Subject: New TV cabinet for our living-room range

We sell furniture to families through shops and online, and we need a freestanding TV console cabinet. We expect to take 1,500 a year. It is a mid-priced product: it should look like proper furniture, but it can't carry hand work. The style is classical, in soft grey with a little gold, with lines and shadows on the front so that it doesn't read as a plain box. It stands in dry, heated rooms.

It carries a 65-inch screen of up to 50 kg, whose feet need a flat area of 1,200 x 330 mm. The top should be 550 to 750 mm off the floor. Keep it within 1,600 mm wide and 450 mm deep, with 120 mm clear beneath for a robot cleaner.

Behind doors we want room for equipment 440 mm wide and 320 mm deep with its plugs, 20 kg in all. We also want four open places for boxes 260 mm wide, 190 mm high and 300 mm deep. Each open place carries 20 kg, and no shelf sags more than 2 mm. A mains plug 50 mm across must pass from every space out to the wall.

Doors should open at least 110 degrees with a pull of 10 to 30 N, survive a 100 N tug, and still work with the cabinet fully loaded. Feet get kicked: allow 200 N. Children climb, so a 25 kg child hanging on an open door must not bring the cabinet down once it is secured to the wall.

It must weigh under 40 kg. For our pallets the body can be at most 580 mm high before padding. The buyer should need no more than 15 minutes to finish it, wall fixing aside, with tools from the box.

## Design

**What the brief loads and limits**

The live load is 50 kg on top, 20 kg in each of four open places and 20 kg behind the doors: 150 kg, or 1,471 N. Three cases are harder than standing still:

- A 200 N kick at floor level tries to lever a leg off.
- A 25 kg child (245 N) on a door's free edge loads the hinges and tips the cabinet.
- The full load bends the long front, where the doors need their gaps.

**Where the closed space goes**

| Choice | Alternative | Why it loses |
|---|---|---|
| Cupboard in the middle, two open places each side | Matching cupboards at both ends, open middle | 2 x 440 + 2 x 260, plus posts, stiles, a divider and overhangs, is 1,621 mm: over the limit |
| Case glued at the factory, legs bolted on | Flat pack | Eight rail ends with two fittings each, before any panel or door, won't fit in 15 minutes |
| Loose legs | Fixed legs | The body would be 660 mm high on the pallet, against 580 |
| Four legs | A fifth in the middle | It rocks on an uneven floor unless the buyer adjusts it; the price is sag at the front |
| Bolt through the leg into a steel nut | Wood thread in the leg | The kick would load a thread in end grain, which wears at each refitting |
| Butt hinges | 35 mm cup hinges | A 12 mm deep cup under a 2.5 mm groove leaves 3.5 mm of an 18 mm door |

With the cupboard in the middle, a lead from any open place crosses one partition and leaves through the back.

**Adding up the size**

Across the front: a 660 mm door opening, two 28 mm stiles, two 292 mm open bays and two 50 mm posts make 1,400 mm. The top's front corners add 25 mm each side, giving 1,450 mm. Going to the full 1,600 would lengthen the front span from 1,300 to 1,450 mm and raise its sag by about 40%.

Upwards: 152 mm legs, 30 mm of lower rail above them, a 434 mm opening, a 22 mm upper rail and a 22 mm top make 660 mm. The depth is 406 mm.

**A long front without a middle leg**

The upper and lower front rails span 1,300 mm between the posts. Stiles and partitions tie them together, so both resist the load. The upper rail is glued and screwed to the top, and they bend as one. At the rear, the screwed back ties the two rails and stops the case racking.

For the front I count the lower rail and the upper rail with a 100 mm strip of the top (I = 233,000 mm4, in pine terms). A lower rail 30 mm deep, like the rear one, would add only 101,000 mm4. Half the live load, spread out on pinned ends, would then give 5 x 736 x 1300³ / (384 x 10,000 x 334,000) = 6.3 mm, and the door gaps are 2.5 mm. So the lower front rail is 58 mm deep, which raises its I to 732,000 mm4 and cuts the pinned figure to 6.3 x 334 / 965 = 2.2 mm. Fully clamped ends would give a fifth of that. The truth lies between, so this needs a loaded test. The extra 28 mm hang below the posts and stop 2 mm short of the front legs, whose round tops would otherwise rub on the rail's ends. Creep could still take pinned ends past the gap, so the test load has to stay on for weeks. If the doors then bind, the rail must be deeper and the legs longer.

**Ends without rear posts**

Each end panel stands on a flat side rail, 50 x 30 mm, which also holds the rear leg. A rear post would add a long piece and another notch in the shelf. The lower rear rail laps over the side rails and covers the rear leg nuts.

**Legs that survive a kick**

The kick gives 200 N x 152 mm = 30 Nm at the case. With about 20 mm from the bolt to the pressing edge, the bolt pulls 1.5 kN. Front M8 x 120 bolts enter cross dowels in the posts with 12 mm of thread. Rear M8 x 100 bolts enter tee nuts with 10.9 mm. A 6 mm dowel beside each bolt stops the leg turning.

The leg's neck is 34 mm across with a 9 mm hole. Its bending stress is 200 x 126 / 3,840 mm³ = 6.6 MPa, low for pine.

**Doors, catches and pulls**

The doors are 326 x 429 x 18 mm, inset, with 2.5 mm gaps all round. The back edge swings 0.7 mm towards the other door as it opens, so either can go first. The hinge pins stand 3.25 mm ahead of the face, which lets the doors fold back to 176 degrees.

A 2 kg magnet sits 284 mm from the pins and fingers pull at 280 to 307 mm, so release takes 18 to 20 N. The two pulls are halves of one round medallion, with 20 mm for fingers behind their ribs. A routed line swings round them and gives the front its shadow.

**Shelves and cables**

Each shelf is 323 x 355 x 15 mm on four 5 mm pins. Adding the sag across and front to back under 196 N, with E = 2,500 MPa, gives 0.36 + 0.33 = 0.7 mm. Under a lasting load MDF can creep by another 2.25 times that (Eurocode 5), to 0.69 x 3.25 = 2.2 mm, which is too much. The shelves must become 18 mm thick, for 2.2 x (15 / 18)³ = 1.3 mm. Each partition has two 60 mm holes, one above and one below the shelf, and the back has two more.

**What each piece is made of**

At 1,500 a year, routers and stock timber need no special tooling. The pulls (3,000) and foot caps (6,000) repeat enough to justify moulds.

| Pieces | Material | Process and what it asks |
|---|---|---|
| Top, 22 mm | MDF | Routed on both faces; edge from stock cutters |
| Ends, partitions, shelves, 15 mm | MDF | Routed, and all but the shelves then bored; round or relieved inside corners |
| Floor 12 mm, back 4 mm | MDF | Drilled, countersunk and cut out on the router |
| Doors, 18 mm | MDF | Routed groove and hinge recesses, then bored |
| Posts, rails, stiles, catch block | Pine | Planed, crosscut, routed where needed, bored; grain lengthwise |
| Legs | Pine | Bored, turned, then four tapers and the spigot cut in one jig |
| Pulls | Zinc, plated pale gold | Die cast with draft, then drilled and tapped |
| Foot caps | ABS, painted gold | Injection moulded, with draft inside and out |

The wood is painted grey. Hinges, catches, strikes, bolts, nuts, dowels, pins, screws, felt glides and wall straps are bought.

**Putting it together**

1. Join the floor to the lower rails, then add each partition with its stile, and the upper rails.
2. Build each end from its side rail, panel and post, and push it on from the side.
3. Fit the top, catch block and catches.
4. Slide the shelves in from behind, then screw on the back and straps.
5. Hang the doors with pulls, strikes and hinges already fitted.
6. The buyer bolts on four legs, already capped, with a long 5 mm key.

**Check against the brief**

| Target | Verdict |
|---|---|
| Within 1,600 x 450 mm; top at 550 to 750 | Met: 1,450 wide, 408.5 deep over the strap eyes, 660 high |
| Flat area 1,200 x 330 | Met: 1,404 x 383 inside the moulding |
| 120 mm beneath | 124 below the front rail, and 124 - 2.2 = 121.8 under load; creep to be tested, and the legs lengthened if it takes the other 1.8 |
| Equipment 440 x 320 | Met: 608 wide between the pull screws with the doors at 90 degrees, 352 deep behind them when shut |
| Four places 260 x 190 x 300 | Met: 292 wide at the front, 203 high under the shelf pins' collars, 355 deep on the shelf |
| Shelf 20 kg, 2 mm sag | Missed: 0.7 mm at first, but 2.2 with creep; needs 18 mm shelves |
| 50 mm plug | Met: 60 mm holes |
| 110 degrees; 10 to 30 N | Met: 176 degrees; 18 to 20 N on the catch's rating |
| 100 N tug | To be tested |
| 50 kg screen, 20 kg in each space on the floor panel; doors work fully loaded | To be tested, with the front sag above |
| 200 N kick | To be tested; 1.5 kN in the bolt |
| 25 kg child | To be tested, see below |
| Under 40 kg | Met: 35 kg (36.6 litres of MDF at 0.75, 13.7 of pine at 0.5, about 1 kg of fittings) |
| Body 580 high | Met: 536 from the front rail's underside to the top |
| 15 minutes | To be tested; four bolts, whose 5 mm key must reach heads 65 mm up the legs and isn't in the model yet |
| Mid-priced | Not costed; parts, labour and moulds have to be priced |
| Dry, heated rooms | Not shown; pine shrinks as it dries, so its moisture content at machining must be specified |

**Weak spots**

- Empty and unsecured, the cabinet tips at about 342 N x 152 / 335 = 155 N on an open door, so the straps are essential. The child then needs (245 - 155) x 335 / 627 = 48 N of horizontal hold from the pair. The straps run down to their wall screws, though, and keep the rear from lifting, 375 mm behind the tipping edge: (245 - 155) x 335 / 375 = 80 N for the pair. If a jerk doubles the child's weight, it is (490 - 155) x 335 / 375 = 299 N, and each strap is rated at 100 kg, or 981 N. Its screws in the rail and the wall have no such rating, and must be tested with it. Slack lets the cabinet lean before they hold, so the test must include both slack and jerk.
- The child also pulls the upper hinge with 245 x 326 / 246 = 325 N, on three screws in the MDF edge. The leaf pries about its rear end, 20 mm from the pin and 8.2 mm from the screws, so they share 325 x 20 / 8.2 = 793 N, and twice that in a jerk. If they tear out, child and door fall together, so they are 40 mm long and have 38.5 mm in the MDF, where 20 mm screws like the stile's would have 18.5. Pull-out tests in that edge must still show whether this is enough.
- Butt hinges have no adjustment, and the felt glides can't level the cabinet. The loaded doors must also be tried on an uneven floor; if they catch, the feet need levellers.
- There is no door stay: at 176 degrees the pull meets the post and may mark it. A stay or a buffer has to be added.
- The bays are 327 mm wide inside but only 292 at the front.

I won't release the cabinet until the shelves are thicker, the doors have stays or buffers, the key is in the box, the cost and the pine's moisture content are settled, and the loaded front, the door screws and everything else marked for testing have passed.

design.py (build123d, millimetres) builds the pieces and their assembly, and ends with product, the parts list, where each made piece names the folder of its shop programs. Part 1 of 2:

FILE: design.py
"""TV console: a dowelled and painted case on four bolt-on legs, with two doors and two open bays."""
from math import radians, tan

from build123d import *


# Case; x runs from its middle, y from the face of the front rails
WIDTH, DEPTH, HEIGHT = 1450, 406, 660
LEG_H = 152
TOP_T, OVERHANG = 22, 25
POST, PROUD = 50, 3  # the posts stand proud of the rails
PANEL_T = 15  # shelves; the same board for ends and partitions
FLOOR_T, BACK_T = 12, 4
LOWER_H, UPPER_H = 30, 22
DROP, DROP_GAP = 28, 2  # the lower front rail hangs below the posts, clear of the legs' round tops
RAIL_W = 45  # front to back
REBATE = 10  # carries the floor
LAP_H = LOWER_H - FLOOR_T  # the rear rail laps over the side rails, level with the floor's underside
PLAY = 0.5  # beside the floor, the rail in its notch and the hinge leaves
SEAM = 1.5  # chamfer where the rear rail meets the floor
CUPBOARD_W, STILE_W = 660, 28
EASE = 1.5  # radius on the edges of posts and doors
SIDE_X = WIDTH / 2 - OVERHANG
LEG_X = SIDE_X - POST / 2
BAY_X = SIDE_X - POST
END_X = SIDE_X - PANEL_T / 2
SEAM_X = SIDE_X - PANEL_T  # the seam stops at the ends
STILE_X = (CUPBOARD_W + STILE_W) / 2
PARTITION_X = STILE_X + (STILE_W - PANEL_T) / 2
FRONT_Y = -PROUD - OVERHANG
POST_Y, END_Y = POST / 2 - PROUD, POST - PROUD
BACK_Y = FRONT_Y + DEPTH - BACK_T
REAR_RAIL_Y, REAR_LEG_Y = BACK_Y - RAIL_W / 2, BACK_Y - 28
FLOOR_Z, TOP_Z = LEG_H + LOWER_H, HEIGHT - TOP_T
CASE_H, PANEL_H = TOP_Z - LEG_H, TOP_Z - FLOOR_Z
OPENING_H = PANEL_H - UPPER_H
MIDDLE_Z = FLOOR_Z + OPENING_H / 2

# Top and posts
EAR, EAR_OUT, EAR_RAMP, EAR_BLEND, EAR_R = 92, 12, 22, 20, 6  # the projecting front corners
STEP, MOULD_R = 6, 5  # edge moulding: an ovolo, stepped in above a bead
FIELD_W, FIELD_END, FIELD_DEEP, FIELD_R = 30, 24, 3, 9  # sunk field in each post

# Shelves and back
SHELF_Y, SHELF_PLAY, SHELF_NOTCH_R = 17, 2, 5
SHELF_PIN_D, SHELF_PIN_L, SHELF_PIN_IN, COLLAR_D, COLLAR_T = 5, 16, 7.5, 7, 1.5
FRONT_PIN_Y, REAR_PIN_Y = 30, BACK_Y - 37  # the front pins sit in post and stile, so that a shelf can't tip
SHELF_PIN_Z = (OPENING_H - PANEL_T - SHELF_PIN_D) / 2
SHELF_X = PARTITION_X + PANEL_T / 2
SHELF_W = SIDE_X - PANEL_T - SHELF_X
NOTCH_Y, RELIEF_D = BACK_Y - RAIL_W - PLAY, 10  # a bore clears the rail's corner in the partition's notch
CABLE_D, CABLE_X = 60, 160  # cable holes that a mains plug passes
CABLE_Y, CABLE_ZS = BACK_Y - 70, (OPENING_H / 4, 3 * OPENING_H / 4)  # from each open compartment into the cupboard
STRAP_L, STRAP_W, STRAP_T, STRAP_EYE, STRAP_X = 250, 20, 1.2, 2.5, 420  # two straps to the wall, against tipping

# Doors
GAP = 2.5
DOOR_T = 18
DOOR_W, DOOR_H = CUPBOARD_W / 2 - 1.5 * GAP, OPENING_H - 2 * GAP
LINE_W, LINE_DEEP, LINE_R = 8, 2.5, 2  # the routed line
LINE_MARGIN, LINE_SWING = 38, 75
NOTCH_R, NOTCH_OUT = 33, 8  # each corner's arc is struck from outside it
HINGE_L, HINGE_W, HINGE_T, HINGE_R, KNUCKLE, HINGE_PIN, KNUCKLES = 75, 40, 1.5, 5, 6.5, 3.5, 5
PIN_HEAD_D, PIN_HEAD_H = 5.4, 1.5
HINGE_HOLE_Y, HINGE_HOLE_ZS = 11.8, (-28, 0, 28)
HINGE_ZS = (-123, 123)
HINGE_X, HINGE_Y = (CUPBOARD_W - GAP) / 2, -KNUCKLE / 2  # the knuckle stands clear of the face
HINGE_SCREW_Y = HINGE_Y + HINGE_HOLE_Y
RECESS, RECESS_L, RECESS_W = (KNUCKLE - GAP) / 2, HINGE_L + 2 * PLAY, HINGE_Y + HINGE_W / 2 + PLAY  # each leaf is let in
DOOR_SWING = 176  # until the pull meets the post

# Magnetic catches, on a block behind the doors
CATCH_X = 45
CATCH_L, CATCH_W, CATCH_H, CATCH_BODY, CATCH_EAR, CATCH_SLOTS = 40, 13, 13, 20, 3, 30
POLE_H, POLE_OUT = 9, 0.8
STRIKE_L, STRIKE_W, STRIKE_T, STRIKE_HOLES = 30, 12, 1.2, 23
BLOCK_L, BLOCK_W, BLOCK_T = 150, 24, 10
CATCH_Y, CATCH_Z = DOOR_T + STRIKE_T, TOP_Z - UPPER_H - BLOCK_T
CATCH_SCREW_Y = CATCH_Y + (CATCH_W + POLE_OUT) / 2
CATCH_SCREW_XS = [s * CATCH_X + k * CATCH_SLOTS / 2 for s in (1, -1) for k in (1, -1)]
STRIKE_SCREW_XS = [CATCH_X + k * STRIKE_HOLES / 2 for k in (1, -1)]
STRIKE_Z = CATCH_Z - CATCH_H / 2

# Pulls: each is half of a fretted medallion
PULL_R, PULL_T, PULL_RIM, PULL_DRAFT, PULL_EDGE = 50, 3, 6, 3, 0.6
FRET_BAR, FRET_SLOT, FRET_OPEN = 6, 5, 20
FLUTE_W, FLUTE_DEEP, FLUTE_XS = 4, 1, (10, 19, 28)
RIB_W, RIB_H, RIB_R = 3, 3, 48.5  # behind the rim and the middle bar
ROOT_FILLET = 0.8  # round ribs and bosses
BOSS_D, BOSS_X, BOSS_PITCH = 10, 18, 64  # M4 at the standard 64 mm handle centres
BOSS_H = 20 + RIB_H  # room for fingers behind the ribs
HEEL_W, HEEL_X = 4, 4  # a web on each boss keeps the pull from rocking on the door
PULL_THREAD, PULL_PITCH, PULL_SCREW_L = 4, 0.7, 35
LEAD_D, LEAD_L = 5.5, 9  # each boss is cored clear of its screw ahead of the thread
PULL_TAPPED, PULL_DRILLED = PULL_SCREW_L - DOOR_T + 1.5, BOSS_H - 1  # the thread ends just past the screw's tip
BOSSES = [(BOSS_X, s * BOSS_PITCH / 2) for s in (1, -1)]

# Legs
LEG_SQ, LEG_TAPER, LEG_WIDEST, LEG_SHOULDER = 56, 3.5, 97, 103
BOWL_H, NECK_R, NECK_Z, COVE_R, COVE_ANGLE, BELL_H = 6, 17, 126, 7, 55, 4
ROOT_R, POMMEL_R, CORNER_R = 2.5, 31, 40  # the shoulder slopes off over the block's corners
CAP_FOOT, CAP_H, CAP_TAPER = 41, 49, 5
LIP_H, LIP_R, LIP_DRAFT = 3, 1.2, 2
CAP_WALL, CAP_FILLET, CAP_PLAY = 2.2, 0.7, 0.2  # the play is the glue line
LAND_D, LAND_H = 32, 0.5  # the leg's tip bears on this in the cap
GLIDE_D, GLIDE_BORE, GLIDE_T = 36, 22, 2
LEG_TIP = GLIDE_T + CAP_WALL + LAND_H
CAP_TOP = CAP_FOOT + 2 * (CAP_H - GLIDE_T) * tan(radians(CAP_TAPER))
SOCKET = CAP_FOOT - 2 * CAP_WALL + 2 * (CAP_H - GLIDE_T) * tan(radians(LEG_TAPER))
SPIGOT = SOCKET - 2 * CAP_PLAY

# Leg fixing: an M8 connector bolt passes up through each leg into a steel nut, and a dowel keeps the leg square
BOLT_D, BOLT_SHANK, BOLT_THREAD, BOLT_HEAD, BOLT_HEAD_H, BOLT_KEY, BOLT_SOCKET = 8, 7.1, 35, 19, 3.3, 5, 3.1
FRONT_BOLT_L, REAR_BOLT_L, BOLT_HOLE, BOLT_WELL = 120, 100, 9, 20
BOLT_SEAT = LEG_H + LAP_H - 1.5 - REAR_BOLT_L  # the rear bolt stops short of the rail above its nut
BARREL_D, BARREL_L, BARREL_SLOT, BARREL_HOLE, BARREL_Z, POST_BORE = 12, 20, 1.5, 12.2, 30, 46  # cross dowel in each post
NUT_FLANGE, NUT_T, NUT_D, NUT_H, NUT_HOLE, NUT_PCD = 30, 1.8, 10, 12, 10.5, 21  # screw-on tee nut in each rear lap
NUT_SCREW_HOLE, NUT_SINK, NUT_SUNK = 4, 6.6, 2.2  # nut and screw heads lie below the lap's face
NUT_SCREWS = [Vector(-NUT_PCD / 2, 0).rotate(Axis.Z, a) for a in (0, 120, 240)]
INDEX_X, INDEX_L, INDEX_HOLE = 15, 25, 6.2  # the dowel is glued in the leg and dry in the case

# Dowels: 8 in the frame, 6 in the panels
DOWEL_L, FRAME_DOWEL, PANEL_DOWEL = 30, 8, 6
IN_FACE = {FRAME_DOWEL: 13, PANEL_DOWEL: 10}  # the rest goes into an end or edge
RAIL_DOWELS = (-12, 12)  # from the middle of a rail
SIDE_DOWEL_XS = (-4, 14)  # from the post's axis
EDGE_DOWEL_YS = (100, 292)
EDGE_DOWEL_ZS = [OPENING_H / 2 + k * 160 for k in (-1, 0, 1)]

# Screws: (diameter, length), and the clearance and pilot drills for each diameter
CASE_SCREW, HINGE_SCREW, BACK_SCREW, STRIKE_SCREW, CATCH_SCREW = (4, 40), (3.5, 20), (3, 20), (3, 12), (2.9, 25)
NUT_SCREW, DOOR_SCREW = (3.5, 12), (3.5, 40)  # the hinges need a long hold in a door's MDF edge
CLEAR = {4: 4.5, 3.5: 3.9, 3: 3.4, 2.9: 3.4}
PILOT = {4: 2.8, 3.5: 2.5, 3: 2, 2.9: 2}
TOP_SCREW_XS = (-600, -200, 200, 600)
FLOOR_SCREW_YS = (120, 260)
BACK_SCREW_XS = [k * 280 for k in range(-2, 3)]
BACK_SCREW_ZS = (140, 290)  # above the floor

UP, DOWN, RIGHT, LEFT, REAR, FRONT = (0, 0, 1), (0, 0, -1), (1, 0, 0), (-1, 0, 0), (0, 1, 0), (0, -1, 0)
STANDING, HANGING = (Align.CENTER, Align.CENTER, Align.MIN), (Align.CENTER, Align.CENTER, Align.MAX)
FROM_FRONT = (Align.CENTER, Align.MIN, Align.MIN)
SIDES = (1, -1)


def facing(way, points):
    return [Plane(p, z_dir=way).location for p in points]


def paired(way, points):
    """Places on the right of the case, and their mirror images on the left."""
    return [at for s in SIDES for at in facing((s * way[0], *way[1:]), [(s * x, y, z) for x, y, z in points])]


def bore(way, d, depth, points):
    with Locations(*facing(way, points)):
        Cylinder(d / 2, depth, align=STANDING, mode=Mode.SUBTRACT)


def face_dowels(way, d, points):
    bore(way, d, IN_FACE[d] + 1, points)


def end_dowels(way, d, points):
    bore(way, d, DOWEL_L - IN_FACE[d] + 1, points)


def pilots(way, screw, through, points):
    bore(way, PILOT[screw[0]], screw[1] - through + 0.5, points)


def countersinks(way, screw, through, points):
    d = screw[0]
    bore(way, CLEAR[d], through, points)
    with Locations(*facing(way, points)):
        Cone(d, d / 2, d / 2, align=STANDING, mode=Mode.SUBTRACT)


def square_taper(side, z, height, angle):
    """A square of that side at z, which narrows downward at that angle."""
    extrude(Face.make_rect(side, side, Plane((0, 0, z), RIGHT, DOWN)), amount=height, taper=angle)


def top_outline(inset=0):
    x, y, rear = WIDTH / 2, FRONT_Y, FRONT_Y + DEPTH
    half = [(x - EAR - EAR_RAMP, y + EAR_OUT), (x - EAR, y), (x, y), (x, y + EAR),
            (x - EAR_OUT, y + EAR + EAR_RAMP), (x - EAR_OUT, rear + inset)]
    with BuildSketch() as outline:
        Polygon(*half, *[(-x, y) for x, y in reversed(half)], align=None)
        fillet([v for v in vertices() if v.Y < rear and (abs(v.X), v.Y) != (x, y)], EAR_BLEND)
        if inset:
            offset(amount=-inset, kind=Kind.INTERSECTION)
        else:
            fillet([v for v in vertices() if (abs(v.X), v.Y) == (x, y)], EAR_R)
    return outline.sketch


def make_top():
    bead, ovolo = top_outline(), top_outline(STEP)
    with BuildPart() as top:
        extrude(bead, amount=TOP_T - STEP)
        fillet([e for e in edges() if e.center().Y < BACK_Y and e.bounding_box().size.Z < 1], MOULD_R)
        extrude(Pos(Z=TOP_T - STEP) * ovolo, amount=STEP)
        fillet([e for e in edges().group_by(Axis.Z)[-1] if e.center().Y < BACK_Y], MOULD_R)
        face_dowels(UP, PANEL_DOWEL, [(s * x, y, 0) for s in SIDES for x in (END_X, PARTITION_X) for y in EDGE_DOWEL_YS])
        pilots(UP, CASE_SCREW, UPPER_H, [(x, y, 0) for x in TOP_SCREW_XS for y in (RAIL_W / 2, REAR_RAIL_Y)])
    return top.part


def make_right_post():
    with BuildPart() as post:
        Box(POST, POST, CASE_H, align=STANDING)
        fillet(edges().filter_by(Axis.Z).group_by(Axis.Y)[0], EASE)
        with BuildSketch(Plane.XZ.offset(POST / 2)):
            with Locations((0, CASE_H / 2)):
                RectangleRounded(FIELD_W, CASE_H - 2 * FIELD_END, FIELD_R)
        extrude(amount=-FIELD_DEEP, mode=Mode.SUBTRACT)
        face_dowels(RIGHT, FRAME_DOWEL, [(-POST / 2, RAIL_W / 2 + k - POST_Y, z)
                                         for k in RAIL_DOWELS for z in (LOWER_H / 2, CASE_H - UPPER_H / 2)])
        face_dowels(FRONT, FRAME_DOWEL, [(x, POST / 2, LOWER_H / 2) for x in SIDE_DOWEL_XS])
        face_dowels(FRONT, PANEL_DOWEL, [(END_X - LEG_X, POST / 2, LOWER_H + z) for z in EDGE_DOWEL_ZS])
        bore(RIGHT, SHELF_PIN_D, SHELF_PIN_IN + 2, [(-POST / 2, FRONT_PIN_Y - POST_Y, LOWER_H + SHELF_PIN_Z)])
        bore(FRONT, BARREL_HOLE, (POST + BARREL_L) / 2, [(0, POST / 2, BARREL_Z)])
        bore(UP, BOLT_HOLE, POST_BORE, [(0, 0, 0)])
        bore(UP, INDEX_HOLE, IN_FACE[PANEL_DOWEL] + 1, [(INDEX_X, 0, 0)])
    return post.part


def make_left_post():
    return mirror(make_right_post(), Plane.YZ)


def make_right_side_rail():
    with BuildPart() as rail:
        with Locations((0, END_Y)):
            Box(POST, BACK_Y - END_Y, LOWER_H, align=FROM_FRONT)
        with Locations((0, REAR_RAIL_Y, LAP_H)):
            Box(POST, RAIL_W, FLOOR_T, align=STANDING, mode=Mode.SUBTRACT)
        end_dowels(REAR, FRAME_DOWEL, [(x, END_Y, LOWER_H / 2) for x in SIDE_DOWEL_XS])
        face_dowels(DOWN, PANEL_DOWEL, [(END_X - LEG_X, y, LOWER_H) for y in EDGE_DOWEL_YS])
        bore(DOWN, NUT_FLANGE + 1, NUT_SUNK, [(0, REAR_LEG_Y, LAP_H)])
        bore(DOWN, NUT_HOLE, LAP_H, [(0, REAR_LEG_Y, LAP_H)])
        pilots(DOWN, NUT_SCREW, NUT_T, [at + (0, REAR_LEG_Y, LAP_H - NUT_SUNK) for at in NUT_SCREWS])
        bore(UP, INDEX_HOLE, IN_FACE[PANEL_DOWEL] + 1, [(INDEX_X, REAR_LEG_Y, 0)])
    return rail.part


def make_left_side_rail():
    return mirror(make_right_side_rail(), Plane.YZ)


def edge_bores(front):
    """What ends and partitions share: dowels to the front and the top, and pilots for the back."""
    end_dowels(REAR, PANEL_DOWEL, [(0, front, z) for z in EDGE_DOWEL_ZS])
    end_dowels(DOWN, PANEL_DOWEL, [(0, y, PANEL_H) for y in EDGE_DOWEL_YS])
    pilots(FRONT, BACK_SCREW, BACK_T, [(0, BACK_Y, z) for z in BACK_SCREW_ZS])


def make_right_end():
    with BuildPart() as end:
        with Locations((0, END_Y)):
            Box(PANEL_T, BACK_Y - END_Y, PANEL_H, align=FROM_FRONT)
        edge_bores(END_Y)
        end_dowels(UP, PANEL_DOWEL, [(0, y, 0) for y in EDGE_DOWEL_YS])
        face_dowels(RIGHT, PANEL_DOWEL, [(-PANEL_T / 2, REAR_RAIL_Y + k, PANEL_H - UPPER_H / 2) for k in RAIL_DOWELS])
        bore(RIGHT, SHELF_PIN_D, SHELF_PIN_IN + 2, [(-PANEL_T / 2, REAR_PIN_Y, SHELF_PIN_Z)])
    return end.part


def make_left_end():
    return mirror(make_right_end(), Plane.YZ)


def partition_outline():
    with BuildSketch(Plane.YZ) as outline:
        Polygon((RAIL_W, 0), (BACK_Y, 0), (BACK_Y, OPENING_H), (NOTCH_Y, OPENING_H), (NOTCH_Y, PANEL_H), (RAIL_W, PANEL_H), align=None)
    return outline.sketch


def make_partition():
    outline = partition_outline()
    with BuildPart() as partition:
        extrude(outline, amount=PANEL_T / 2, both=True)
        bore(LEFT, RELIEF_D, PANEL_T, [(PANEL_T / 2, NOTCH_Y, OPENING_H)])
        bore(LEFT, SHELF_PIN_D, PANEL_T, [(PANEL_T / 2, REAR_PIN_Y, SHELF_PIN_Z)])
        bore(LEFT, CABLE_D, PANEL_T, [(PANEL_T / 2, CABLE_Y, z) for z in CABLE_ZS])
        edge_bores(RAIL_W)
        end_dowels(UP, PANEL_DOWEL, [(0, REAR_RAIL_Y, 0)])
        end_dowels(DOWN, PANEL_DOWEL, [(0, REAR_RAIL_Y, OPENING_H)])
        pilots(UP, CASE_SCREW, FLOOR_T, [(0, y, 0) for y in FLOOR_SCREW_YS])
    return partition.part


def stile_recesses():
    with BuildSketch(Plane.YZ.offset(-STILE_W / 2)) as recesses:
        with Locations(*[(0, z) for z in HINGE_ZS]):
            RectangleRounded(2 * RECESS_W, RECESS_L, HINGE_R + PLAY)
    return recesses.sketch


def make_right_stile():
    with BuildPart() as stile:
        Box(STILE_W, RAIL_W, OPENING_H, align=(Align.CENTER, Align.MIN, Align.CENTER))
        extrude(stile_recesses(), amount=RECESS, mode=Mode.SUBTRACT)
        pilots(RIGHT, HINGE_SCREW, HINGE_T, [(RECESS - STILE_W / 2, HINGE_SCREW_Y, z + k) for z in HINGE_ZS for k in HINGE_HOLE_ZS])
        for s in SIDES:
            end_dowels((0, 0, -s), FRAME_DOWEL, [(0, RAIL_W / 2 + k, s * OPENING_H / 2) for k in RAIL_DOWELS])
        face_dowels(FRONT, PANEL_DOWEL, [(PARTITION_X - STILE_X, RAIL_W, z - OPENING_H / 2) for z in EDGE_DOWEL_ZS])
        bore(LEFT, SHELF_PIN_D, SHELF_PIN_IN + 2, [(STILE_W / 2, FRONT_PIN_Y, SHELF_PIN_Z - OPENING_H / 2)])
    return stile.part


def make_left_stile():
    return mirror(make_right_stile(), Plane.YZ)


def long_rail(half, height, dowel):
    Box(2 * half, RAIL_W, height, align=STANDING)
    for s in SIDES:
        end_dowels((-s, 0, 0), dowel, [(s * half, k, height / 2) for k in RAIL_DOWELS])


def floor_ledge(side):
    with Locations((0, side * (RAIL_W + REBATE) / 2)):
        Box(2 * BAY_X, REBATE, LAP_H, align=STANDING)


def make_lower_front_rail():
    with BuildPart() as rail:
        long_rail(BAY_X, LOWER_H, FRAME_DOWEL)
        floor_ledge(1)
        Box(2 * (BAY_X - DROP_GAP), RAIL_W, DROP, align=HANGING)
        face_dowels(DOWN, FRAME_DOWEL, [(s * STILE_X, k, LOWER_H) for s in SIDES for k in RAIL_DOWELS])
    return rail.part


def make_lower_rear_rail():
    with BuildPart() as rail:
        Box(2 * SIDE_X, RAIL_W, LOWER_H, align=STANDING)
        with GridLocations(2 * LEG_X, 0, 2, 1):
            Box(POST, RAIL_W, LAP_H, align=STANDING, mode=Mode.SUBTRACT)
        with BuildSketch(Plane.XY.offset(LOWER_H)):
            with Locations((0, -RAIL_W / 2 - SEAM)):
                SlotCenterToCenter(2 * SEAM_X, 4 * SEAM)
        extrude(amount=-SEAM, taper=45, mode=Mode.SUBTRACT)
        floor_ledge(-1)
        face_dowels(DOWN, PANEL_DOWEL, [(s * PARTITION_X, 0, LOWER_H) for s in SIDES])
        pilots(FRONT, BACK_SCREW, BACK_T, [(x, RAIL_W / 2, LOWER_H / 2) for x in BACK_SCREW_XS])
    return rail.part

def make_upper_front_rail():
    with BuildPart() as rail:
        long_rail(BAY_X, UPPER_H, FRAME_DOWEL)
        face_dowels(UP, FRAME_DOWEL, [(s * STILE_X, k, 0) for s in SIDES for k in RAIL_DOWELS])
        countersinks(UP, CASE_SCREW, UPPER_H, [(x, 0, 0) for x in TOP_SCREW_XS])
        pilots(UP, CATCH_SCREW, CATCH_EAR + BLOCK_T, [(x, CATCH_SCREW_Y - RAIL_W / 2, 0) for x in CATCH_SCREW_XS])
    return rail.part


def make_upper_rear_rail():
    with BuildPart() as rail:
        long_rail(SIDE_X - PANEL_T, UPPER_H, PANEL_DOWEL)
        face_dowels(UP, PANEL_DOWEL, [(s * PARTITION_X, 0, 0) for s in SIDES])
        countersinks(UP, CASE_SCREW, UPPER_H, [(x, 0, 0) for x in TOP_SCREW_XS])
        pilots(FRONT, BACK_SCREW, BACK_T, [(x, RAIL_W / 2, UPPER_H / 2) for x in BACK_SCREW_XS])
        pilots(FRONT, CASE_SCREW, BACK_T + STRAP_EYE, [(s * STRAP_X, RAIL_W / 2, UPPER_H / 2) for s in SIDES])
    return rail.part

def make_catch_block():
    with BuildPart() as block:
        with Locations((0, CATCH_Y + POLE_OUT)):
            Box(BLOCK_L, BLOCK_W, BLOCK_T, align=FROM_FRONT)
        bore(UP, CLEAR[CATCH_SCREW[0]], BLOCK_T, [(x, CATCH_SCREW_Y, 0) for x in CATCH_SCREW_XS])
    return block.part


def make_floor():
    with BuildPart() as floor:
        with Locations((0, RAIL_W + PLAY)):
            Box(2 * BAY_X, BACK_Y - 2 * (RAIL_W + PLAY), FLOOR_T, align=FROM_FRONT)
        countersinks(UP, CASE_SCREW, FLOOR_T, [(s * PARTITION_X, y, 0) for s in SIDES for y in FLOOR_SCREW_YS])
    return floor.part


def back_screws(y, z):
    """Into both rear rails, the partitions and the ends, for a back whose lower edge is at z."""
    return ([(x, y, z + h) for x in BACK_SCREW_XS for h in (LOWER_H / 2, CASE_H - UPPER_H / 2)]
            + [(s * x, y, z + LOWER_H + h) for s in SIDES for x in (PARTITION_X, END_X) for h in BACK_SCREW_ZS])


def make_back():
    with BuildPart() as back:
        Box(2 * SIDE_X, BACK_T, CASE_H, align=FROM_FRONT)
        bore(REAR, CABLE_D, BACK_T, [(s * CABLE_X, 0, CASE_H / 2) for s in SIDES])
        countersinks(FRONT, BACK_SCREW, BACK_T, back_screws(BACK_T, 0))
        bore(REAR, CLEAR[CASE_SCREW[0]], BACK_T, [(s * STRAP_X, 0, CASE_H - UPPER_H / 2) for s in SIDES])
    return back.part


def make_shelf():
    with BuildPart() as shelf:
        with BuildSketch():
            with Locations((SHELF_PLAY, SHELF_Y)):
                Rectangle(SHELF_W - 2 * SHELF_PLAY, BACK_Y - SHELF_Y - SHELF_PLAY, align=Align.MIN)
            with Locations((BAY_X - SHELF_X - SHELF_PLAY, END_Y + SHELF_PLAY)):  # notch round the post
                RectangleRounded(POST, POST, SHELF_NOTCH_R, align=(Align.MIN, Align.MAX), mode=Mode.SUBTRACT)
        extrude(amount=PANEL_T / 2, both=True)
    return shelf.part


def door_line():
    """The area within the middle of the routed line: notched corners, and a sweep round the pull."""
    with BuildSketch() as line:
        with Locations(((GAP + DOOR_W) / 2, 0)):
            Rectangle(DOOR_W - 2 * LINE_MARGIN, DOOR_H - 2 * LINE_MARGIN)
            with GridLocations(DOOR_W - 2 * (LINE_MARGIN - NOTCH_OUT), DOOR_H - 2 * (LINE_MARGIN - NOTCH_OUT), 2, 2):
                Circle(NOTCH_R, mode=Mode.SUBTRACT)
        Circle(LINE_SWING, mode=Mode.SUBTRACT)
    return line.sketch


def make_right_door():
    line, edge = door_line(), GAP / 2 + DOOR_W
    with BuildPart() as groove:
        with BuildSketch(Plane.XZ):
            offset(line, LINE_W / 2)
            add(offset(line, -LINE_W / 2, mode=Mode.PRIVATE), mode=Mode.SUBTRACT)
        extrude(amount=-LINE_DEEP)
        fillet(edges().group_by(Axis.Y)[-1], LINE_R)
    with BuildPart() as door:
        with Locations((GAP / 2, 0)):
            Box(DOOR_W, DOOR_T, DOOR_H, align=(Align.MIN, Align.MIN, Align.CENTER))
        fillet(edges().group_by(Axis.Y)[0], EASE)
        add(groove.part, mode=Mode.SUBTRACT)
        with BuildSketch(Plane.XZ):
            with Locations(*[(edge, z) for z in HINGE_ZS]):
                SlotCenterToCenter(RECESS_L, 2 * RECESS, rotation=90)
        extrude(amount=-DOOR_T, mode=Mode.SUBTRACT)
        pilots(LEFT, DOOR_SCREW, HINGE_T, [(edge - RECESS, HINGE_SCREW_Y, z + k) for z in HINGE_ZS for k in HINGE_HOLE_ZS])
        pilots(FRONT, STRIKE_SCREW, STRIKE_T, [(x, DOOR_T, STRIKE_Z - MIDDLE_Z) for x in STRIKE_SCREW_XS])
        bore(REAR, CLEAR[PULL_THREAD], DOOR_T, [(x, 0, z) for x, z in BOSSES])
    return door.part


def make_left_door():
    return mirror(make_right_door(), Plane.YZ)


def pull_casting():
    field = PULL_R - PULL_RIM
    with BuildSketch() as flutes:  # one along the rim and three upright ones in each quarter
        with Locations(*[(x, 0) for x in FLUTE_XS]):
            Rectangle(FLUTE_W, 2 * PULL_R)
        Circle(field - 1.5 * FLUTE_W, mode=Mode.INTERSECT)
        add(Circle(field, mode=Mode.PRIVATE) - Circle(field - 0.75 * FLUTE_W, mode=Mode.PRIVATE))
        with Locations((PULL_RIM, FRET_BAR / 2 + 2 * FRET_SLOT)):
            Rectangle(PULL_R, PULL_R, align=Align.MIN, mode=Mode.INTERSECT)
        mirror(about=Plane.XZ)
    with BuildPart() as pull:
        with BuildSketch(Plane.XY.offset(BOSS_H)):
            Circle(PULL_R)
            split(bisect_by=Plane.YZ.offset(GAP / 2))
            Rectangle(2 * FRET_OPEN, FRET_BAR + 2 * FRET_SLOT, mode=Mode.SUBTRACT)
            with GridLocations(0, FRET_BAR + FRET_SLOT, 1, 2):
                SlotOverall(2 * field, FRET_SLOT, mode=Mode.SUBTRACT)
            fillet(vertices().group_by(Axis.X)[0], 1)
        extrude(amount=PULL_T, taper=PULL_DRAFT)
        fillet(edges().group_by(Axis.Z)[-1], PULL_EDGE)
        for flute in flutes.faces():
            extrude(Pos(Z=BOSS_H + PULL_T) * flute, amount=FLUTE_DEEP, dir=DOWN, mode=Mode.SUBTRACT)
        with BuildSketch(Plane.XY.offset(BOSS_H)):
            Circle(RIB_R)
            Circle(RIB_R - RIB_W, mode=Mode.SUBTRACT)
            Rectangle(2 * RIB_R - RIB_W, RIB_W)
            split(bisect_by=Plane.YZ.offset(FRET_OPEN + RIB_W / 2))
            fillet(vertices(), 1)
        extrude(amount=-RIB_H, taper=PULL_DRAFT)
        with BuildSketch(Plane.XY.offset(BOSS_H)):
            with Locations(*BOSSES):
                Circle(BOSS_D / 2)
                Rectangle(BOSS_X - HEEL_X, HEEL_W, align=(Align.MAX, Align.CENTER))
            fillet([v for v in vertices() if v.X < BOSS_X], 1.5)
        extrude(amount=-BOSS_H, taper=PULL_DRAFT / 2)
        underside = faces().filter_by(Plane.XY).filter_by_position(Axis.Z, BOSS_H - 0.1, BOSS_H + 0.1)[0]
        fillet([e for root in underside.inner_wires() for e in root.edges()], ROOT_FILLET)
        with Locations(*BOSSES):
            Cone(LEAD_D / 2, LEAD_D / 2 - LEAD_L * tan(radians(PULL_DRAFT)), LEAD_L, align=STANDING, mode=Mode.SUBTRACT)
    return pull.part


def make_pull():
    casting = pull_casting()
    with BuildPart() as pull:
        add(casting)
        for d, depth in ((PULL_THREAD - PULL_PITCH, PULL_DRILLED), (PULL_THREAD, PULL_TAPPED)):
            bore(UP, d, depth, [(x, y, 0) for x, y in BOSSES])
    return pull.part


def leg_profile():
    """The turned part from the top down, as (radius, height): bowl, cove, bell and the block's shoulder."""
    r, waist = POST / 2, NECK_R + COVE_R
    upper, lower = [Vector(waist, NECK_Z) + Vector(-COVE_R, 0).rotate(Axis.Z, a) for a in (-COVE_ANGLE, COVE_ANGLE)]
    with BuildLine() as profile:
        bowl = Line((r, LEG_H), (r, LEG_H - BOWL_H))
        TangentArc(bowl @ 1, upper, tangent=(0, -1))
        ThreePointArc(upper, (NECK_R, NECK_Z), lower)
        TangentArc((r, LEG_SHOULDER + BELL_H), lower, tangent=(0, 1))
        FilletPolyline((r, LEG_SHOULDER + BELL_H), (r, LEG_SHOULDER), (POMMEL_R, LEG_SHOULDER), (CORNER_R, LEG_WIDEST), radius=ROOT_R)
    return profile.wire()


def make_leg():
    profile = leg_profile()
    with BuildPart() as leg:
        with BuildSketch(Plane.XZ):
            with BuildLine():
                add(profile)
                Polyline((POST / 2, LEG_H), (0, LEG_H), (0, LEG_WIDEST), (CORNER_R, LEG_WIDEST))
            make_face()
        revolve(axis=Axis.Z)
        Box(LEG_SQ, LEG_SQ, LEG_H, align=STANDING, mode=Mode.INTERSECT)
        square_taper(LEG_SQ, LEG_WIDEST, LEG_WIDEST - CAP_H, LEG_TAPER)
        square_taper(SPIGOT, CAP_H, CAP_H - LEG_TIP, LEG_TAPER)  # spigot for the cap
        bore(UP, BOLT_WELL, BOLT_SEAT, [(0, 0, 0)])
        bore(UP, BOLT_HOLE, LEG_H, [(0, 0, 0)])
        bore(DOWN, PANEL_DOWEL, INDEX_L - IN_FACE[PANEL_DOWEL] + 1, [(INDEX_X, 0, LEG_H)])
    return leg.part


def cap_socket():
    with BuildPart() as socket:
        square_taper(SOCKET, CAP_H, CAP_H - GLIDE_T - CAP_WALL, LEG_TAPER)
        fillet(edges() - edges().group_by(Axis.Z)[-1], CAP_FILLET)
        with Locations((0, 0, GLIDE_T + CAP_WALL)):
            Cone(LAND_D / 2 + 2 * LAND_H, LAND_D / 2, LAND_H, align=STANDING, mode=Mode.SUBTRACT)
        with Locations((0, 0, GLIDE_T)):  # the bolt and its key pass through the sole
            Cylinder(GLIDE_BORE / 2, CAP_WALL + LAND_H, align=STANDING)
    return socket.part


def make_foot_cap():
    with BuildPart() as cap:
        square_taper(CAP_TOP, CAP_H, CAP_H - GLIDE_T, CAP_TAPER)
        fillet(edges().group_by(Axis.Z)[1], EASE)
        with BuildSketch(Plane.XY.offset(CAP_H - LIP_H)):
            RectangleRounded(LEG_SQ, LEG_SQ, EASE)
        extrude(amount=LIP_H, taper=LIP_DRAFT)
        fillet(edges().group_by(Axis.Z)[-1], LIP_R)
        fillet(faces().filter_by(Axis.Z).sort_by(Axis.Z)[1].inner_wires()[0].edges(), CAP_FILLET)
        add(cap_socket(), mode=Mode.SUBTRACT)
    return cap.part


def hinge_leaf(side, knuckles, play=0):
    """A leaf as it lies when the hinge is shut; the pin runs along z."""
    pitch, r = HINGE_L / KNUCKLES, KNUCKLE / 2
    with BuildPart() as leaf:
        with Locations((side * (r - HINGE_T / 2), r + 0.2)):
            Box(HINGE_T, HINGE_W / 2 - r - 0.2, HINGE_L, align=(Align.CENTER, Align.MIN, Align.CENTER))
        fillet(edges().filter_by(Axis.X).group_by(Axis.Y)[-1], HINGE_R)
        for k in knuckles:
            with Locations((0, 0, (k + 0.5) * pitch - HINGE_L / 2)):
                Cylinder(r, pitch - play)
                with Locations((side * (r - HINGE_T / 2), r / 2 + 0.1)):
                    Box(HINGE_T, r + 0.2, pitch - play)
        countersinks((side, 0, 0), HINGE_SCREW, HINGE_T, [(side * (r - HINGE_T), HINGE_HOLE_Y, z) for z in HINGE_HOLE_ZS])
    return leaf.part


def make_hinge_fixed_leaf():
    with BuildPart() as leaf:
        add(hinge_leaf(1, range(0, KNUCKLES, 2)))
        Cylinder(HINGE_PIN / 2, HINGE_L)  # the pin is riveted into this leaf
        with Locations(*[(0, 0, s * (HINGE_L + PIN_HEAD_H) / 2) for s in SIDES]):
            Cylinder(PIN_HEAD_D / 2, PIN_HEAD_H)
    return leaf.part


def make_hinge_door_leaf():
    with BuildPart() as leaf:
        add(hinge_leaf(-1, range(1, KNUCKLES, 2), play=0.1))
        Hole(HINGE_PIN / 2 + 0.05)
    return leaf.part


def make_catch():
    with BuildPart() as catch:
        with Locations((0, POLE_OUT)):
            Box(CATCH_L, CATCH_W - POLE_OUT, CATCH_EAR, align=FROM_FRONT)
            Box(CATCH_BODY, CATCH_W - POLE_OUT, CATCH_H, align=FROM_FRONT)
        with Locations(*[(0, 0, (CATCH_H + s * (POLE_H - 1.5)) / 2) for s in SIDES]):
            Box(CATCH_BODY - 4, POLE_OUT, 1.5, align=(Align.CENTER, Align.MIN, Align.CENTER))
        with BuildSketch():
            with Locations(*[(s * CATCH_SLOTS / 2, CATCH_SCREW_Y - CATCH_Y) for s in SIDES]):
                SlotOverall(6, 3.5, rotation=90)
        extrude(amount=CATCH_EAR, mode=Mode.SUBTRACT)
    return catch.part


def make_strike():
    with BuildPart() as strike:
        with BuildSketch(Plane.XZ):
            RectangleRounded(STRIKE_L, STRIKE_W, 2)
        extrude(amount=STRIKE_T)
        countersinks(FRONT, STRIKE_SCREW, STRIKE_T, [(s * STRIKE_HOLES / 2, 0, 0) for s in SIDES])
    return strike.part


def turned(*outline):
    with BuildPart() as part:
        with BuildSketch(Plane.XZ):
            Polygon(*outline, align=None)
        revolve(axis=Axis.Z)
    return part.part


def make_dowel(d, length=DOWEL_L):
    r, tip, tail = d / 2, IN_FACE[d], IN_FACE[d] - length
    return turned((0, tail), (r - 1, tail), (r, tail + 1), (r, tip - 1), (r - 1, tip), (0, tip))


def make_wood_screw(d, length):
    return turned((0, -length), (d / 2, 1.2 * d - length), (d / 2, -d / 2), (d, 0), (0, 0))


def make_pan_screw(d, length, head, height, tip, point):
    return turned((0, -length), (tip / 2, -length), (d / 2, point - length), (d / 2, 0),
                  (head / 2, 0), (head / 2, height / 2), (0.3 * head, height), (0, height))


def make_shelf_pin():
    with BuildPart() as pin:
        with Locations((0, 0, -SHELF_PIN_IN)):
            Cylinder(SHELF_PIN_D / 2, SHELF_PIN_L, align=STANDING)
        Cylinder(COLLAR_D / 2, COLLAR_T, align=STANDING)
    return pin.part


def make_leg_bolt(length):
    r, shank, head, run = BOLT_D / 2, BOLT_SHANK / 2, BOLT_HEAD / 2, BOLT_THREAD - length
    with BuildPart() as bolt:
        add(turned((0, -length), (r - 1, -length), (r, 1 - length), (r, run), (shank, run), (shank, 0),
                   (head, 0), (head, BOLT_HEAD_H / 2), (0.75 * head, BOLT_HEAD_H), (0, BOLT_HEAD_H)))
        with BuildSketch(Plane.XY.offset(BOLT_HEAD_H)):
            RegularPolygon(BOLT_KEY / 2, 6, major_radius=False)
        extrude(amount=-BOLT_SOCKET, mode=Mode.SUBTRACT)
    return bolt.part


def make_cross_dowel():
    with BuildPart() as barrel:
        Cylinder(BARREL_D / 2, BARREL_L, align=HANGING)
        chamfer(edges().filter_by(GeomType.CIRCLE), 0.5)
        bore(RIGHT, BOLT_D, 2 * BARREL_D, [(-BARREL_D, 0, -BARREL_L / 2)])
        Box(2 * BARREL_D, BARREL_SLOT, BARREL_SLOT, align=HANGING, mode=Mode.SUBTRACT)
    return barrel.part


def make_tee_nut():
    with BuildPart() as nut:
        Cylinder(NUT_FLANGE / 2, NUT_T, align=STANDING)
        with Locations((0, 0, NUT_T)):
            Cylinder(NUT_D / 2, NUT_H, align=HANGING)
            with PolarLocations(NUT_PCD / 2, 3):
                CounterSinkHole(NUT_SCREW_HOLE / 2, NUT_SINK / 2, counter_sink_angle=90)
        Hole(BOLT_D / 2)
    return nut.part


def make_glide():
    with BuildPart() as glide:
        Cylinder(GLIDE_D / 2, GLIDE_T, align=STANDING)
        Hole(GLIDE_BORE / 2)
    return glide.part


def make_wall_strap():
    """It hangs from its upper eye, as delivered; the lower one takes a screw that suits the buyer's wall."""
    eyes = [(0, STRAP_EYE, z) for z in (0, STRAP_W - STRAP_L)]
    with BuildPart() as strap:
        with BuildSketch(Plane.XZ):
            with Locations((0, (STRAP_W - STRAP_L) / 2)):
                SlotOverall(STRAP_L, STRAP_W, rotation=90)
        extrude(amount=-STRAP_T)
        with Locations(*facing(FRONT, eyes)):
            Cylinder(STRAP_W / 2 - 1, STRAP_EYE, align=STANDING)
        countersinks(FRONT, CASE_SCREW, STRAP_EYE, eyes)
    return strap.part


if __name__ == "__main__":
    hands = list(zip(SIDES, (1, 2), ("Right", "Left")))
    middles = [Pos(Z=MIDDLE_Z), Pos(Z=MIDDLE_Z) * Rot(Y=180)]  # a right-hand piece, turned over, serves on the left
    hinges = [at * Pos(HINGE_X, HINGE_Y, z) for at in middles for z in HINGE_ZS]
    legs = [Pos(s * LEG_X, y) * Rot(Z=90 - 90 * s) for s in SIDES for y in (POST_Y, REAR_LEG_Y)]  # dowels outward
    front_legs, rear_legs, bolt_seat = legs[::2], legs[1::2], Pos(Z=BOLT_SEAT) * Rot(X=180)
    front_ys, rear_ys = [[y + k for k in RAIL_DOWELS] for y in (RAIL_W / 2, REAR_RAIL_Y)]
    lower_z, upper_z, under_z = LEG_H + LOWER_H / 2, TOP_Z - UPPER_H / 2, TOP_Z - UPPER_H
    hinge_holes = [(HINGE_SCREW_Y, MIDDLE_Z + z + k) for z in HINGE_ZS for k in HINGE_HOLE_ZS]
    leaf_gap = KNUCKLE / 2 - HINGE_T

    # Dowels: the piece whose end holds them, the piece whose face they enter, the way they point, and their places
    dowels = {"Frame dowel": [], "Panel dowel": []}

    for s, n, hand in hands:
        post, side, end, stile, partition = f"{hand} post-1", f"{hand} side rail-1", f"{hand} end-1", f"{hand} stile-1", f"Partition-{n}"
        for kind, holder, face, way, points in [
            ("Frame dowel", "Lower front rail-1", post, (s, 0, 0), [(BAY_X, y, lower_z) for y in front_ys]),
            ("Frame dowel", "Upper front rail-1", post, (s, 0, 0), [(BAY_X, y, upper_z) for y in front_ys]),
            ("Frame dowel", side, post, FRONT, [(LEG_X + x, END_Y, lower_z) for x in SIDE_DOWEL_XS]),
            ("Frame dowel", stile, "Lower front rail-1", DOWN, [(STILE_X, y, FLOOR_Z) for y in front_ys]),
            ("Frame dowel", stile, "Upper front rail-1", UP, [(STILE_X, y, under_z) for y in front_ys]),
            ("Panel dowel", "Upper rear rail-1", end, (s, 0, 0), [(SIDE_X - PANEL_T, y, upper_z) for y in rear_ys]),
            ("Panel dowel", end, post, FRONT, [(END_X, END_Y, FLOOR_Z + z) for z in EDGE_DOWEL_ZS]),
            ("Panel dowel", end, side, DOWN, [(END_X, y, FLOOR_Z) for y in EDGE_DOWEL_YS]),
            ("Panel dowel", end, "Top-1", UP, [(END_X, y, TOP_Z) for y in EDGE_DOWEL_YS]),
            ("Panel dowel", partition, stile, FRONT, [(PARTITION_X, RAIL_W, FLOOR_Z + z) for z in EDGE_DOWEL_ZS]),
            ("Panel dowel", partition, "Lower rear rail-1", DOWN, [(PARTITION_X, REAR_RAIL_Y, FLOOR_Z)]),
            ("Panel dowel", partition, "Upper rear rail-1", UP, [(PARTITION_X, REAR_RAIL_Y, under_z)]),
            ("Panel dowel", partition, "Top-1", UP, [(PARTITION_X, y, TOP_Z) for y in EDGE_DOWEL_YS]),
        ]:
            dowels[kind] += [(holder, face, way, at) for at in facing(way, [(s * x, y, z) for x, y, z in points])]
    named_dowels = [(f"{kind}-{i}", *row) for kind, rows in dowels.items() for i, row in enumerate(rows, 1)]

    top_screws = facing(DOWN, [(x, y, under_z) for x in TOP_SCREW_XS for y in (RAIL_W / 2, REAR_RAIL_Y)])
    floor_screws = paired(DOWN, [(PARTITION_X, y, FLOOR_Z - FLOOR_T) for y in FLOOR_SCREW_YS])
    rear_screws = facing(REAR, back_screws(BACK_Y + BACK_T, LEG_H))
    strap_screws = paired(REAR, [(STRAP_X, BACK_Y + BACK_T + STRAP_EYE, upper_z)])
    nut_seats = [at * Pos(Z=LEG_H + LAP_H - NUT_SUNK) for at in rear_legs]
    nut_screws = [at * Pos(hole) * Pos(Z=NUT_T + NUT_SCREW[0] - NUT_SINK / 2) for at in nut_seats for hole in NUT_SCREWS]

    stile_screws = paired(LEFT, [(HINGE_X + leaf_gap, y, z) for y, z in hinge_holes])
    door_screws = paired(RIGHT, [(HINGE_X - leaf_gap, y, z) for y, z in hinge_holes])
    strike_screws = paired(REAR, [(x, CATCH_Y, STRIKE_Z) for x in STRIKE_SCREW_XS])
    catch_screws = facing(DOWN, [(x, CATCH_SCREW_Y, CATCH_Z - CATCH_EAR) for x in CATCH_SCREW_XS])
    pull_screws = paired(REAR, [(x, DOOR_T, MIDDLE_Z + z) for x, z in BOSSES])
    inner_pins = paired(RIGHT, [(SHELF_X, y, FLOOR_Z + SHELF_PIN_Z) for y in (FRONT_PIN_Y, REAR_PIN_Y)])
    outer_pins = paired(LEFT, [(x, y, FLOOR_Z + SHELF_PIN_Z) for x, y in ((BAY_X, FRONT_PIN_Y), (SHELF_X + SHELF_W, REAR_PIN_Y))])

    assembly = Compound(children=[
        Pos(Z=TOP_Z) * make_top(),  # Top-1
        Pos(LEG_X, POST_Y, LEG_H) * make_right_post(),  # Right post-1
        Pos(-LEG_X, POST_Y, LEG_H) * make_left_post(),  # Left post-1
        Pos(LEG_X, 0, LEG_H) * make_right_side_rail(),  # Right side rail-1
        Pos(-LEG_X, 0, LEG_H) * make_left_side_rail(),  # Left side rail-1
        Pos(END_X, 0, FLOOR_Z) * make_right_end(),  # Right end-1
        Pos(-END_X, 0, FLOOR_Z) * make_left_end(),  # Left end-1
        Pos(STILE_X, 0, MIDDLE_Z) * make_right_stile(),  # Right stile-1
        Pos(-STILE_X, 0, MIDDLE_Z) * make_left_stile(),  # Left stile-1
        Pos(0, RAIL_W / 2, LEG_H) * make_lower_front_rail(),  # Lower front rail-1
        Pos(0, REAR_RAIL_Y, LEG_H) * make_lower_rear_rail(),  # Lower rear rail-1
        Pos(0, RAIL_W / 2, under_z) * make_upper_front_rail(),  # Upper front rail-1
        Pos(0, REAR_RAIL_Y, under_z) * make_upper_rear_rail(),  # Upper rear rail-1
        Pos(Z=FLOOR_Z - FLOOR_T) * make_floor(),  # Floor-1
        Pos(0, BACK_Y, LEG_H) * make_back(),  # Back-1
        Pos(Z=CATCH_Z) * make_catch_block(),  # Catch block-1
        Pos(Z=MIDDLE_Z) * make_right_door(),  # Right door-1
        Pos(Z=MIDDLE_Z) * make_left_door(),  # Left door-1
        *[Pos(s * PARTITION_X, 0, FLOOR_Z) for s in SIDES] * make_partition(),  # Partition
        *[at * Pos(X=SHELF_X) for at in middles] * make_shelf(),  # Shelf
        *[at * Rot(X=90) for at in middles] * make_pull(),  # Pull
        *legs * make_leg(),  # Leg
        *legs * make_foot_cap(),  # Foot cap
        *legs * make_glide(),  # Glide
        *[at * Pos(INDEX_X, 0, LEG_H) for at in legs] * make_dowel(PANEL_DOWEL, INDEX_L),  # Leg dowel
        *[at * bolt_seat for at in front_legs] * make_leg_bolt(FRONT_BOLT_L),  # Front leg bolt
        *[at * bolt_seat for at in rear_legs] * make_leg_bolt(REAR_BOLT_L),  # Rear leg bolt
        *[Plane((s * LEG_X, POST_Y + BARREL_L / 2, LEG_H + BARREL_Z), UP, REAR).location for s in SIDES] * make_cross_dowel(),  # Cross dowel
        *[at * Rot(Z=180) for at in nut_seats] * make_tee_nut(),  # Tee nut
        *[Pos(s * STRAP_X, BACK_Y + BACK_T, upper_z) for s in SIDES] * make_wall_strap(),  # Wall strap
        *hinges * make_hinge_fixed_leaf(),  # Hinge fixed leaf
        *hinges * make_hinge_door_leaf(),  # Hinge door leaf
        *[Pos(s * CATCH_X, CATCH_Y, CATCH_Z) * Rot(Y=180) for s in SIDES] * make_catch(),  # Magnetic catch
        *[Pos(s * CATCH_X, CATCH_Y, STRIKE_Z) for s in SIDES] * make_strike(),  # Strike
        *(inner_pins + outer_pins) * make_shelf_pin(),  # Shelf pin
        *[row[-1] for row in dowels["Frame dowel"]] * make_dowel(FRAME_DOWEL),  # Frame dowel
        *[row[-1] for row in dowels["Panel dowel"]] * make_dowel(PANEL_DOWEL),  # Panel dowel
        *top_screws * make_wood_screw(*CASE_SCREW),  # Top screw
        *floor_screws * make_wood_screw(*CASE_SCREW),  # Floor screw
        *rear_screws * make_wood_screw(*BACK_SCREW),  # Back screw
        *strap_screws * make_wood_screw(*CASE_SCREW),  # Strap screw
        *nut_screws * make_wood_screw(*NUT_SCREW),  # Nut screw
        *stile_screws * make_wood_screw(*HINGE_SCREW),  # Stile screw
        *door_screws * make_wood_screw(*DOOR_SCREW),  # Door screw
        *strike_screws * make_wood_screw(*STRIKE_SCREW),  # Strike screw
        *catch_screws * make_pan_screw(*CATCH_SCREW, head=5.5, height=2.4, tip=0.6, point=2.3),  # Catch screw
        *pull_screws * make_pan_screw(PULL_THREAD, PULL_SCREW_L, head=8, height=3.1, tip=3.1, point=0.5),  # Pull screw
    ])

    def copies(name, count, batch=1):
        """The names of the first count copies, or of a later batch of as many."""
        return [f"{name}-{(batch - 1) * count + i + 1}" for i in range(count)]

    def put(names, way, travel=50):
        return {"put": [names] if isinstance(names, str) else names, "from": way, "travel": travel}

    def dowel_up(copy):
        held = [(name, way) for name, holder, _, way, _ in named_dowels if holder == copy]
        return [put([name for name, w in held if w == way], way) for way in dict.fromkeys(w for _, w in held)]

    def made(name, material, finish="#c4c7ca paint"):
        return {"folder": name.lower().replace(" ", "_"), "material": material, "finish": finish}

    def m8(male, start, end):
        return [{"male": male, "d": BOLT_D, "pitch": 1.25, "from": start, "to": end}]

    order = [{"put": ["Floor-1"]}]
    for rail in ("Lower front rail-1", "Lower rear rail-1"):
        order += [put(rail, DOWN), *dowel_up(rail)]
    for s, n, hand in hands:
        order += [{"group": f"{hand} divider", "steps": [{"put": [f"Partition-{n}"]}, *dowel_up(f"Partition-{n}"),
                                                         put(f"{hand} stile-1", FRONT), *dowel_up(f"{hand} stile-1")]},
                  put(f"@{hand} divider", UP), put(copies("Floor screw", 2, n), DOWN)]
    for rail in ("Upper front rail-1", "Upper rear rail-1"):
        order += [put(rail, UP), *dowel_up(rail)]
    for s, n, hand in hands:
        order += [{"group": f"{hand} end", "steps": [{"put": [f"{hand} end-1"]}, *dowel_up(f"{hand} end-1")]},
                  {"group": f"{hand} post", "steps": [{"put": [f"{hand} post-1"]}, put(f"Cross dowel-{n}", REAR)]},
                  {"group": f"{hand} side", "steps": [
                      {"put": [f"{hand} side rail-1"]}, *dowel_up(f"{hand} side rail-1"), put(f"Tee nut-{n}", UP),
                      put(copies("Nut screw", 3, n), UP), put(f"@{hand} end", UP), put(f"@{hand} post", FRONT)]},
                  put(f"@{hand} side", (s, 0, 0), 80)]
    order += [put("Top-1", UP), put(copies("Top screw", len(top_screws)), DOWN), put("Catch block-1", DOWN),
              put(copies("Magnetic catch", 2), DOWN), put(copies("Catch screw", len(catch_screws)), DOWN)]
    for s, n, hand in hands:
        order += [put(copies("Shelf pin", 2, n), (s, 0, 0)), put(copies("Shelf pin", 2, n + 2), (-s, 0, 0)), put(f"Shelf-{n}", REAR, DEPTH)]
    order += [put("Back-1", REAR), put(copies("Back screw", len(rear_screws)), REAR),
              put(copies("Wall strap", 2), REAR), put(copies("Strap screw", 2), REAR)]
    for s, n, hand in hands:
        leaves = copies("Hinge fixed leaf", 2, n), copies("Hinge door leaf", 2, n)  # each hinge goes on whole
        order += [{"group": f"{hand} door", "steps": [
                      {"put": [f"{hand} door-1"]}, put(f"Pull-{n}", FRONT), put(copies("Pull screw", 2, n), REAR),
                      put(f"Strike-{n}", REAR), put(copies("Strike screw", 2, n), REAR),
                      *[put(list(hinge), (s, 0, 0)) for hinge in zip(*leaves)], put(copies("Door screw", 6, n), (s, 0, 0))]},
                  put(f"@{hand} door", FRONT), put(copies("Stile screw", 6, n), (-s, 0, 0), 25)]
    for n in range(1, len(legs) + 1):
        order += [{"group": f"leg {n}", "steps": [{"put": [f"Leg-{n}"]}, put(f"Foot cap-{n}", DOWN, 60),
                                                  put(f"Glide-{n}", DOWN), put(f"Leg dowel-{n}", UP)]},
                  put(f"@leg {n}", DOWN)]
    order += [put(copies(f"{pair} leg bolt", 2), DOWN, LEG_H + POST_BORE) for pair in ("Front", "Rear")]

    product = {
        "name": "TV console cabinet",
        "yearly": 1500,
        "pieces": {
            **{name: made(name, "MDF") for name in ("Top", "Right end", "Left end", "Partition", "Floor", "Back", "Shelf",
                                                    "Right door", "Left door")},
            **{name: made(name, "pine") for name in ("Right post", "Left post", "Right side rail", "Left side rail",
                                                     "Right stile", "Left stile", "Lower front rail", "Lower rear rail", "Upper front rail",
                                                     "Upper rear rail", "Catch block", "Leg")},
            "Pull": {**made("Pull", "zinc", "#cdbf9f nickel"), "threads": [
                {"male": False, "d": PULL_THREAD, "pitch": PULL_PITCH, "from": [x, y, LEAD_L], "to": [x, y, PULL_TAPPED]} for x, y in BOSSES]},
            "Foot cap": made("Foot cap", "ABS", "#b08f3c paint"),
            **{f"Hinge {leaf} leaf": {"bought": "butt hinge 75 x 40 x 1.5, steel, round corners", "material": "mild steel",
                                      "finish": "nickel", "grams": grams} for leaf, grams in (("fixed", 29), ("door", 20))},
            # housing, ferrite magnet and floating steel poles as one piece
            "Magnetic catch": {"bought": "magnetic catch 40 x 13, 2 kg", "material": "ABS", "finish": "white plastic", "grams": 11},
            "Strike": {"bought": "strike plate 30 x 12 for a magnetic catch", "material": "mild steel", "finish": "zinc steel", "grams": 3},
            **{f"{pair} leg bolt": {"bought": f"furniture connector bolt M8 x {length}, 5 mm hex socket, zinc steel", "material": "zinc steel",
                                    "finish": "zinc steel", "grams": grams, "threads": m8(True, [0, 0, -length], [0, 0, BOLT_THREAD - length])}
               for pair, length, grams in (("Front", FRONT_BOLT_L, 43), ("Rear", REAR_BOLT_L, 37))},
            "Cross dowel": {"bought": "cross dowel barrel nut M8, 12 x 20, slotted, steel", "material": "mild steel S235",
                            "finish": "zinc steel", "grams": 14, "threads": m8(False, *[[s * BARREL_D / 2, 0, -BARREL_L / 2] for s in SIDES])},
            "Tee nut": {"bought": "screw-on tee nut M8 x 12, flange 30, steel", "material": "mild steel",
                        "finish": "zinc steel", "grams": 11, "threads": m8(False, [0, 0, NUT_T - NUT_H], [0, 0, NUT_T])},
            "Glide": {"bought": "self-adhesive felt ring 36 x 22 x 2", "material": "felt", "finish": "brown felt", "grams": 0.5},
            # webbing and its two steel eyes as one piece
            "Wall strap": {"bought": "furniture anti-tip strap 20 x 250, nylon webbing with steel eyes, 100 kg", "material": "nylon",
                           "finish": "white plastic", "grams": 12},
            "Shelf pin": {"bought": "shelf support pin 5 x 16, steel, 15 kg", "material": "mild steel", "finish": "nickel", "grams": 3},
            # the dowels' glue flutes are not drawn
            "Frame dowel": {"bought": "fluted beech dowel 8 x 30", "material": "beech", "finish": "beech", "grams": 1},
            "Panel dowel": {"bought": "fluted beech dowel 6 x 30", "material": "beech", "finish": "beech", "grams": 0.6},

            "Leg dowel": {"bought": "fluted beech dowel 6 x 25", "material": "beech", "finish": "beech", "grams": 0.5},
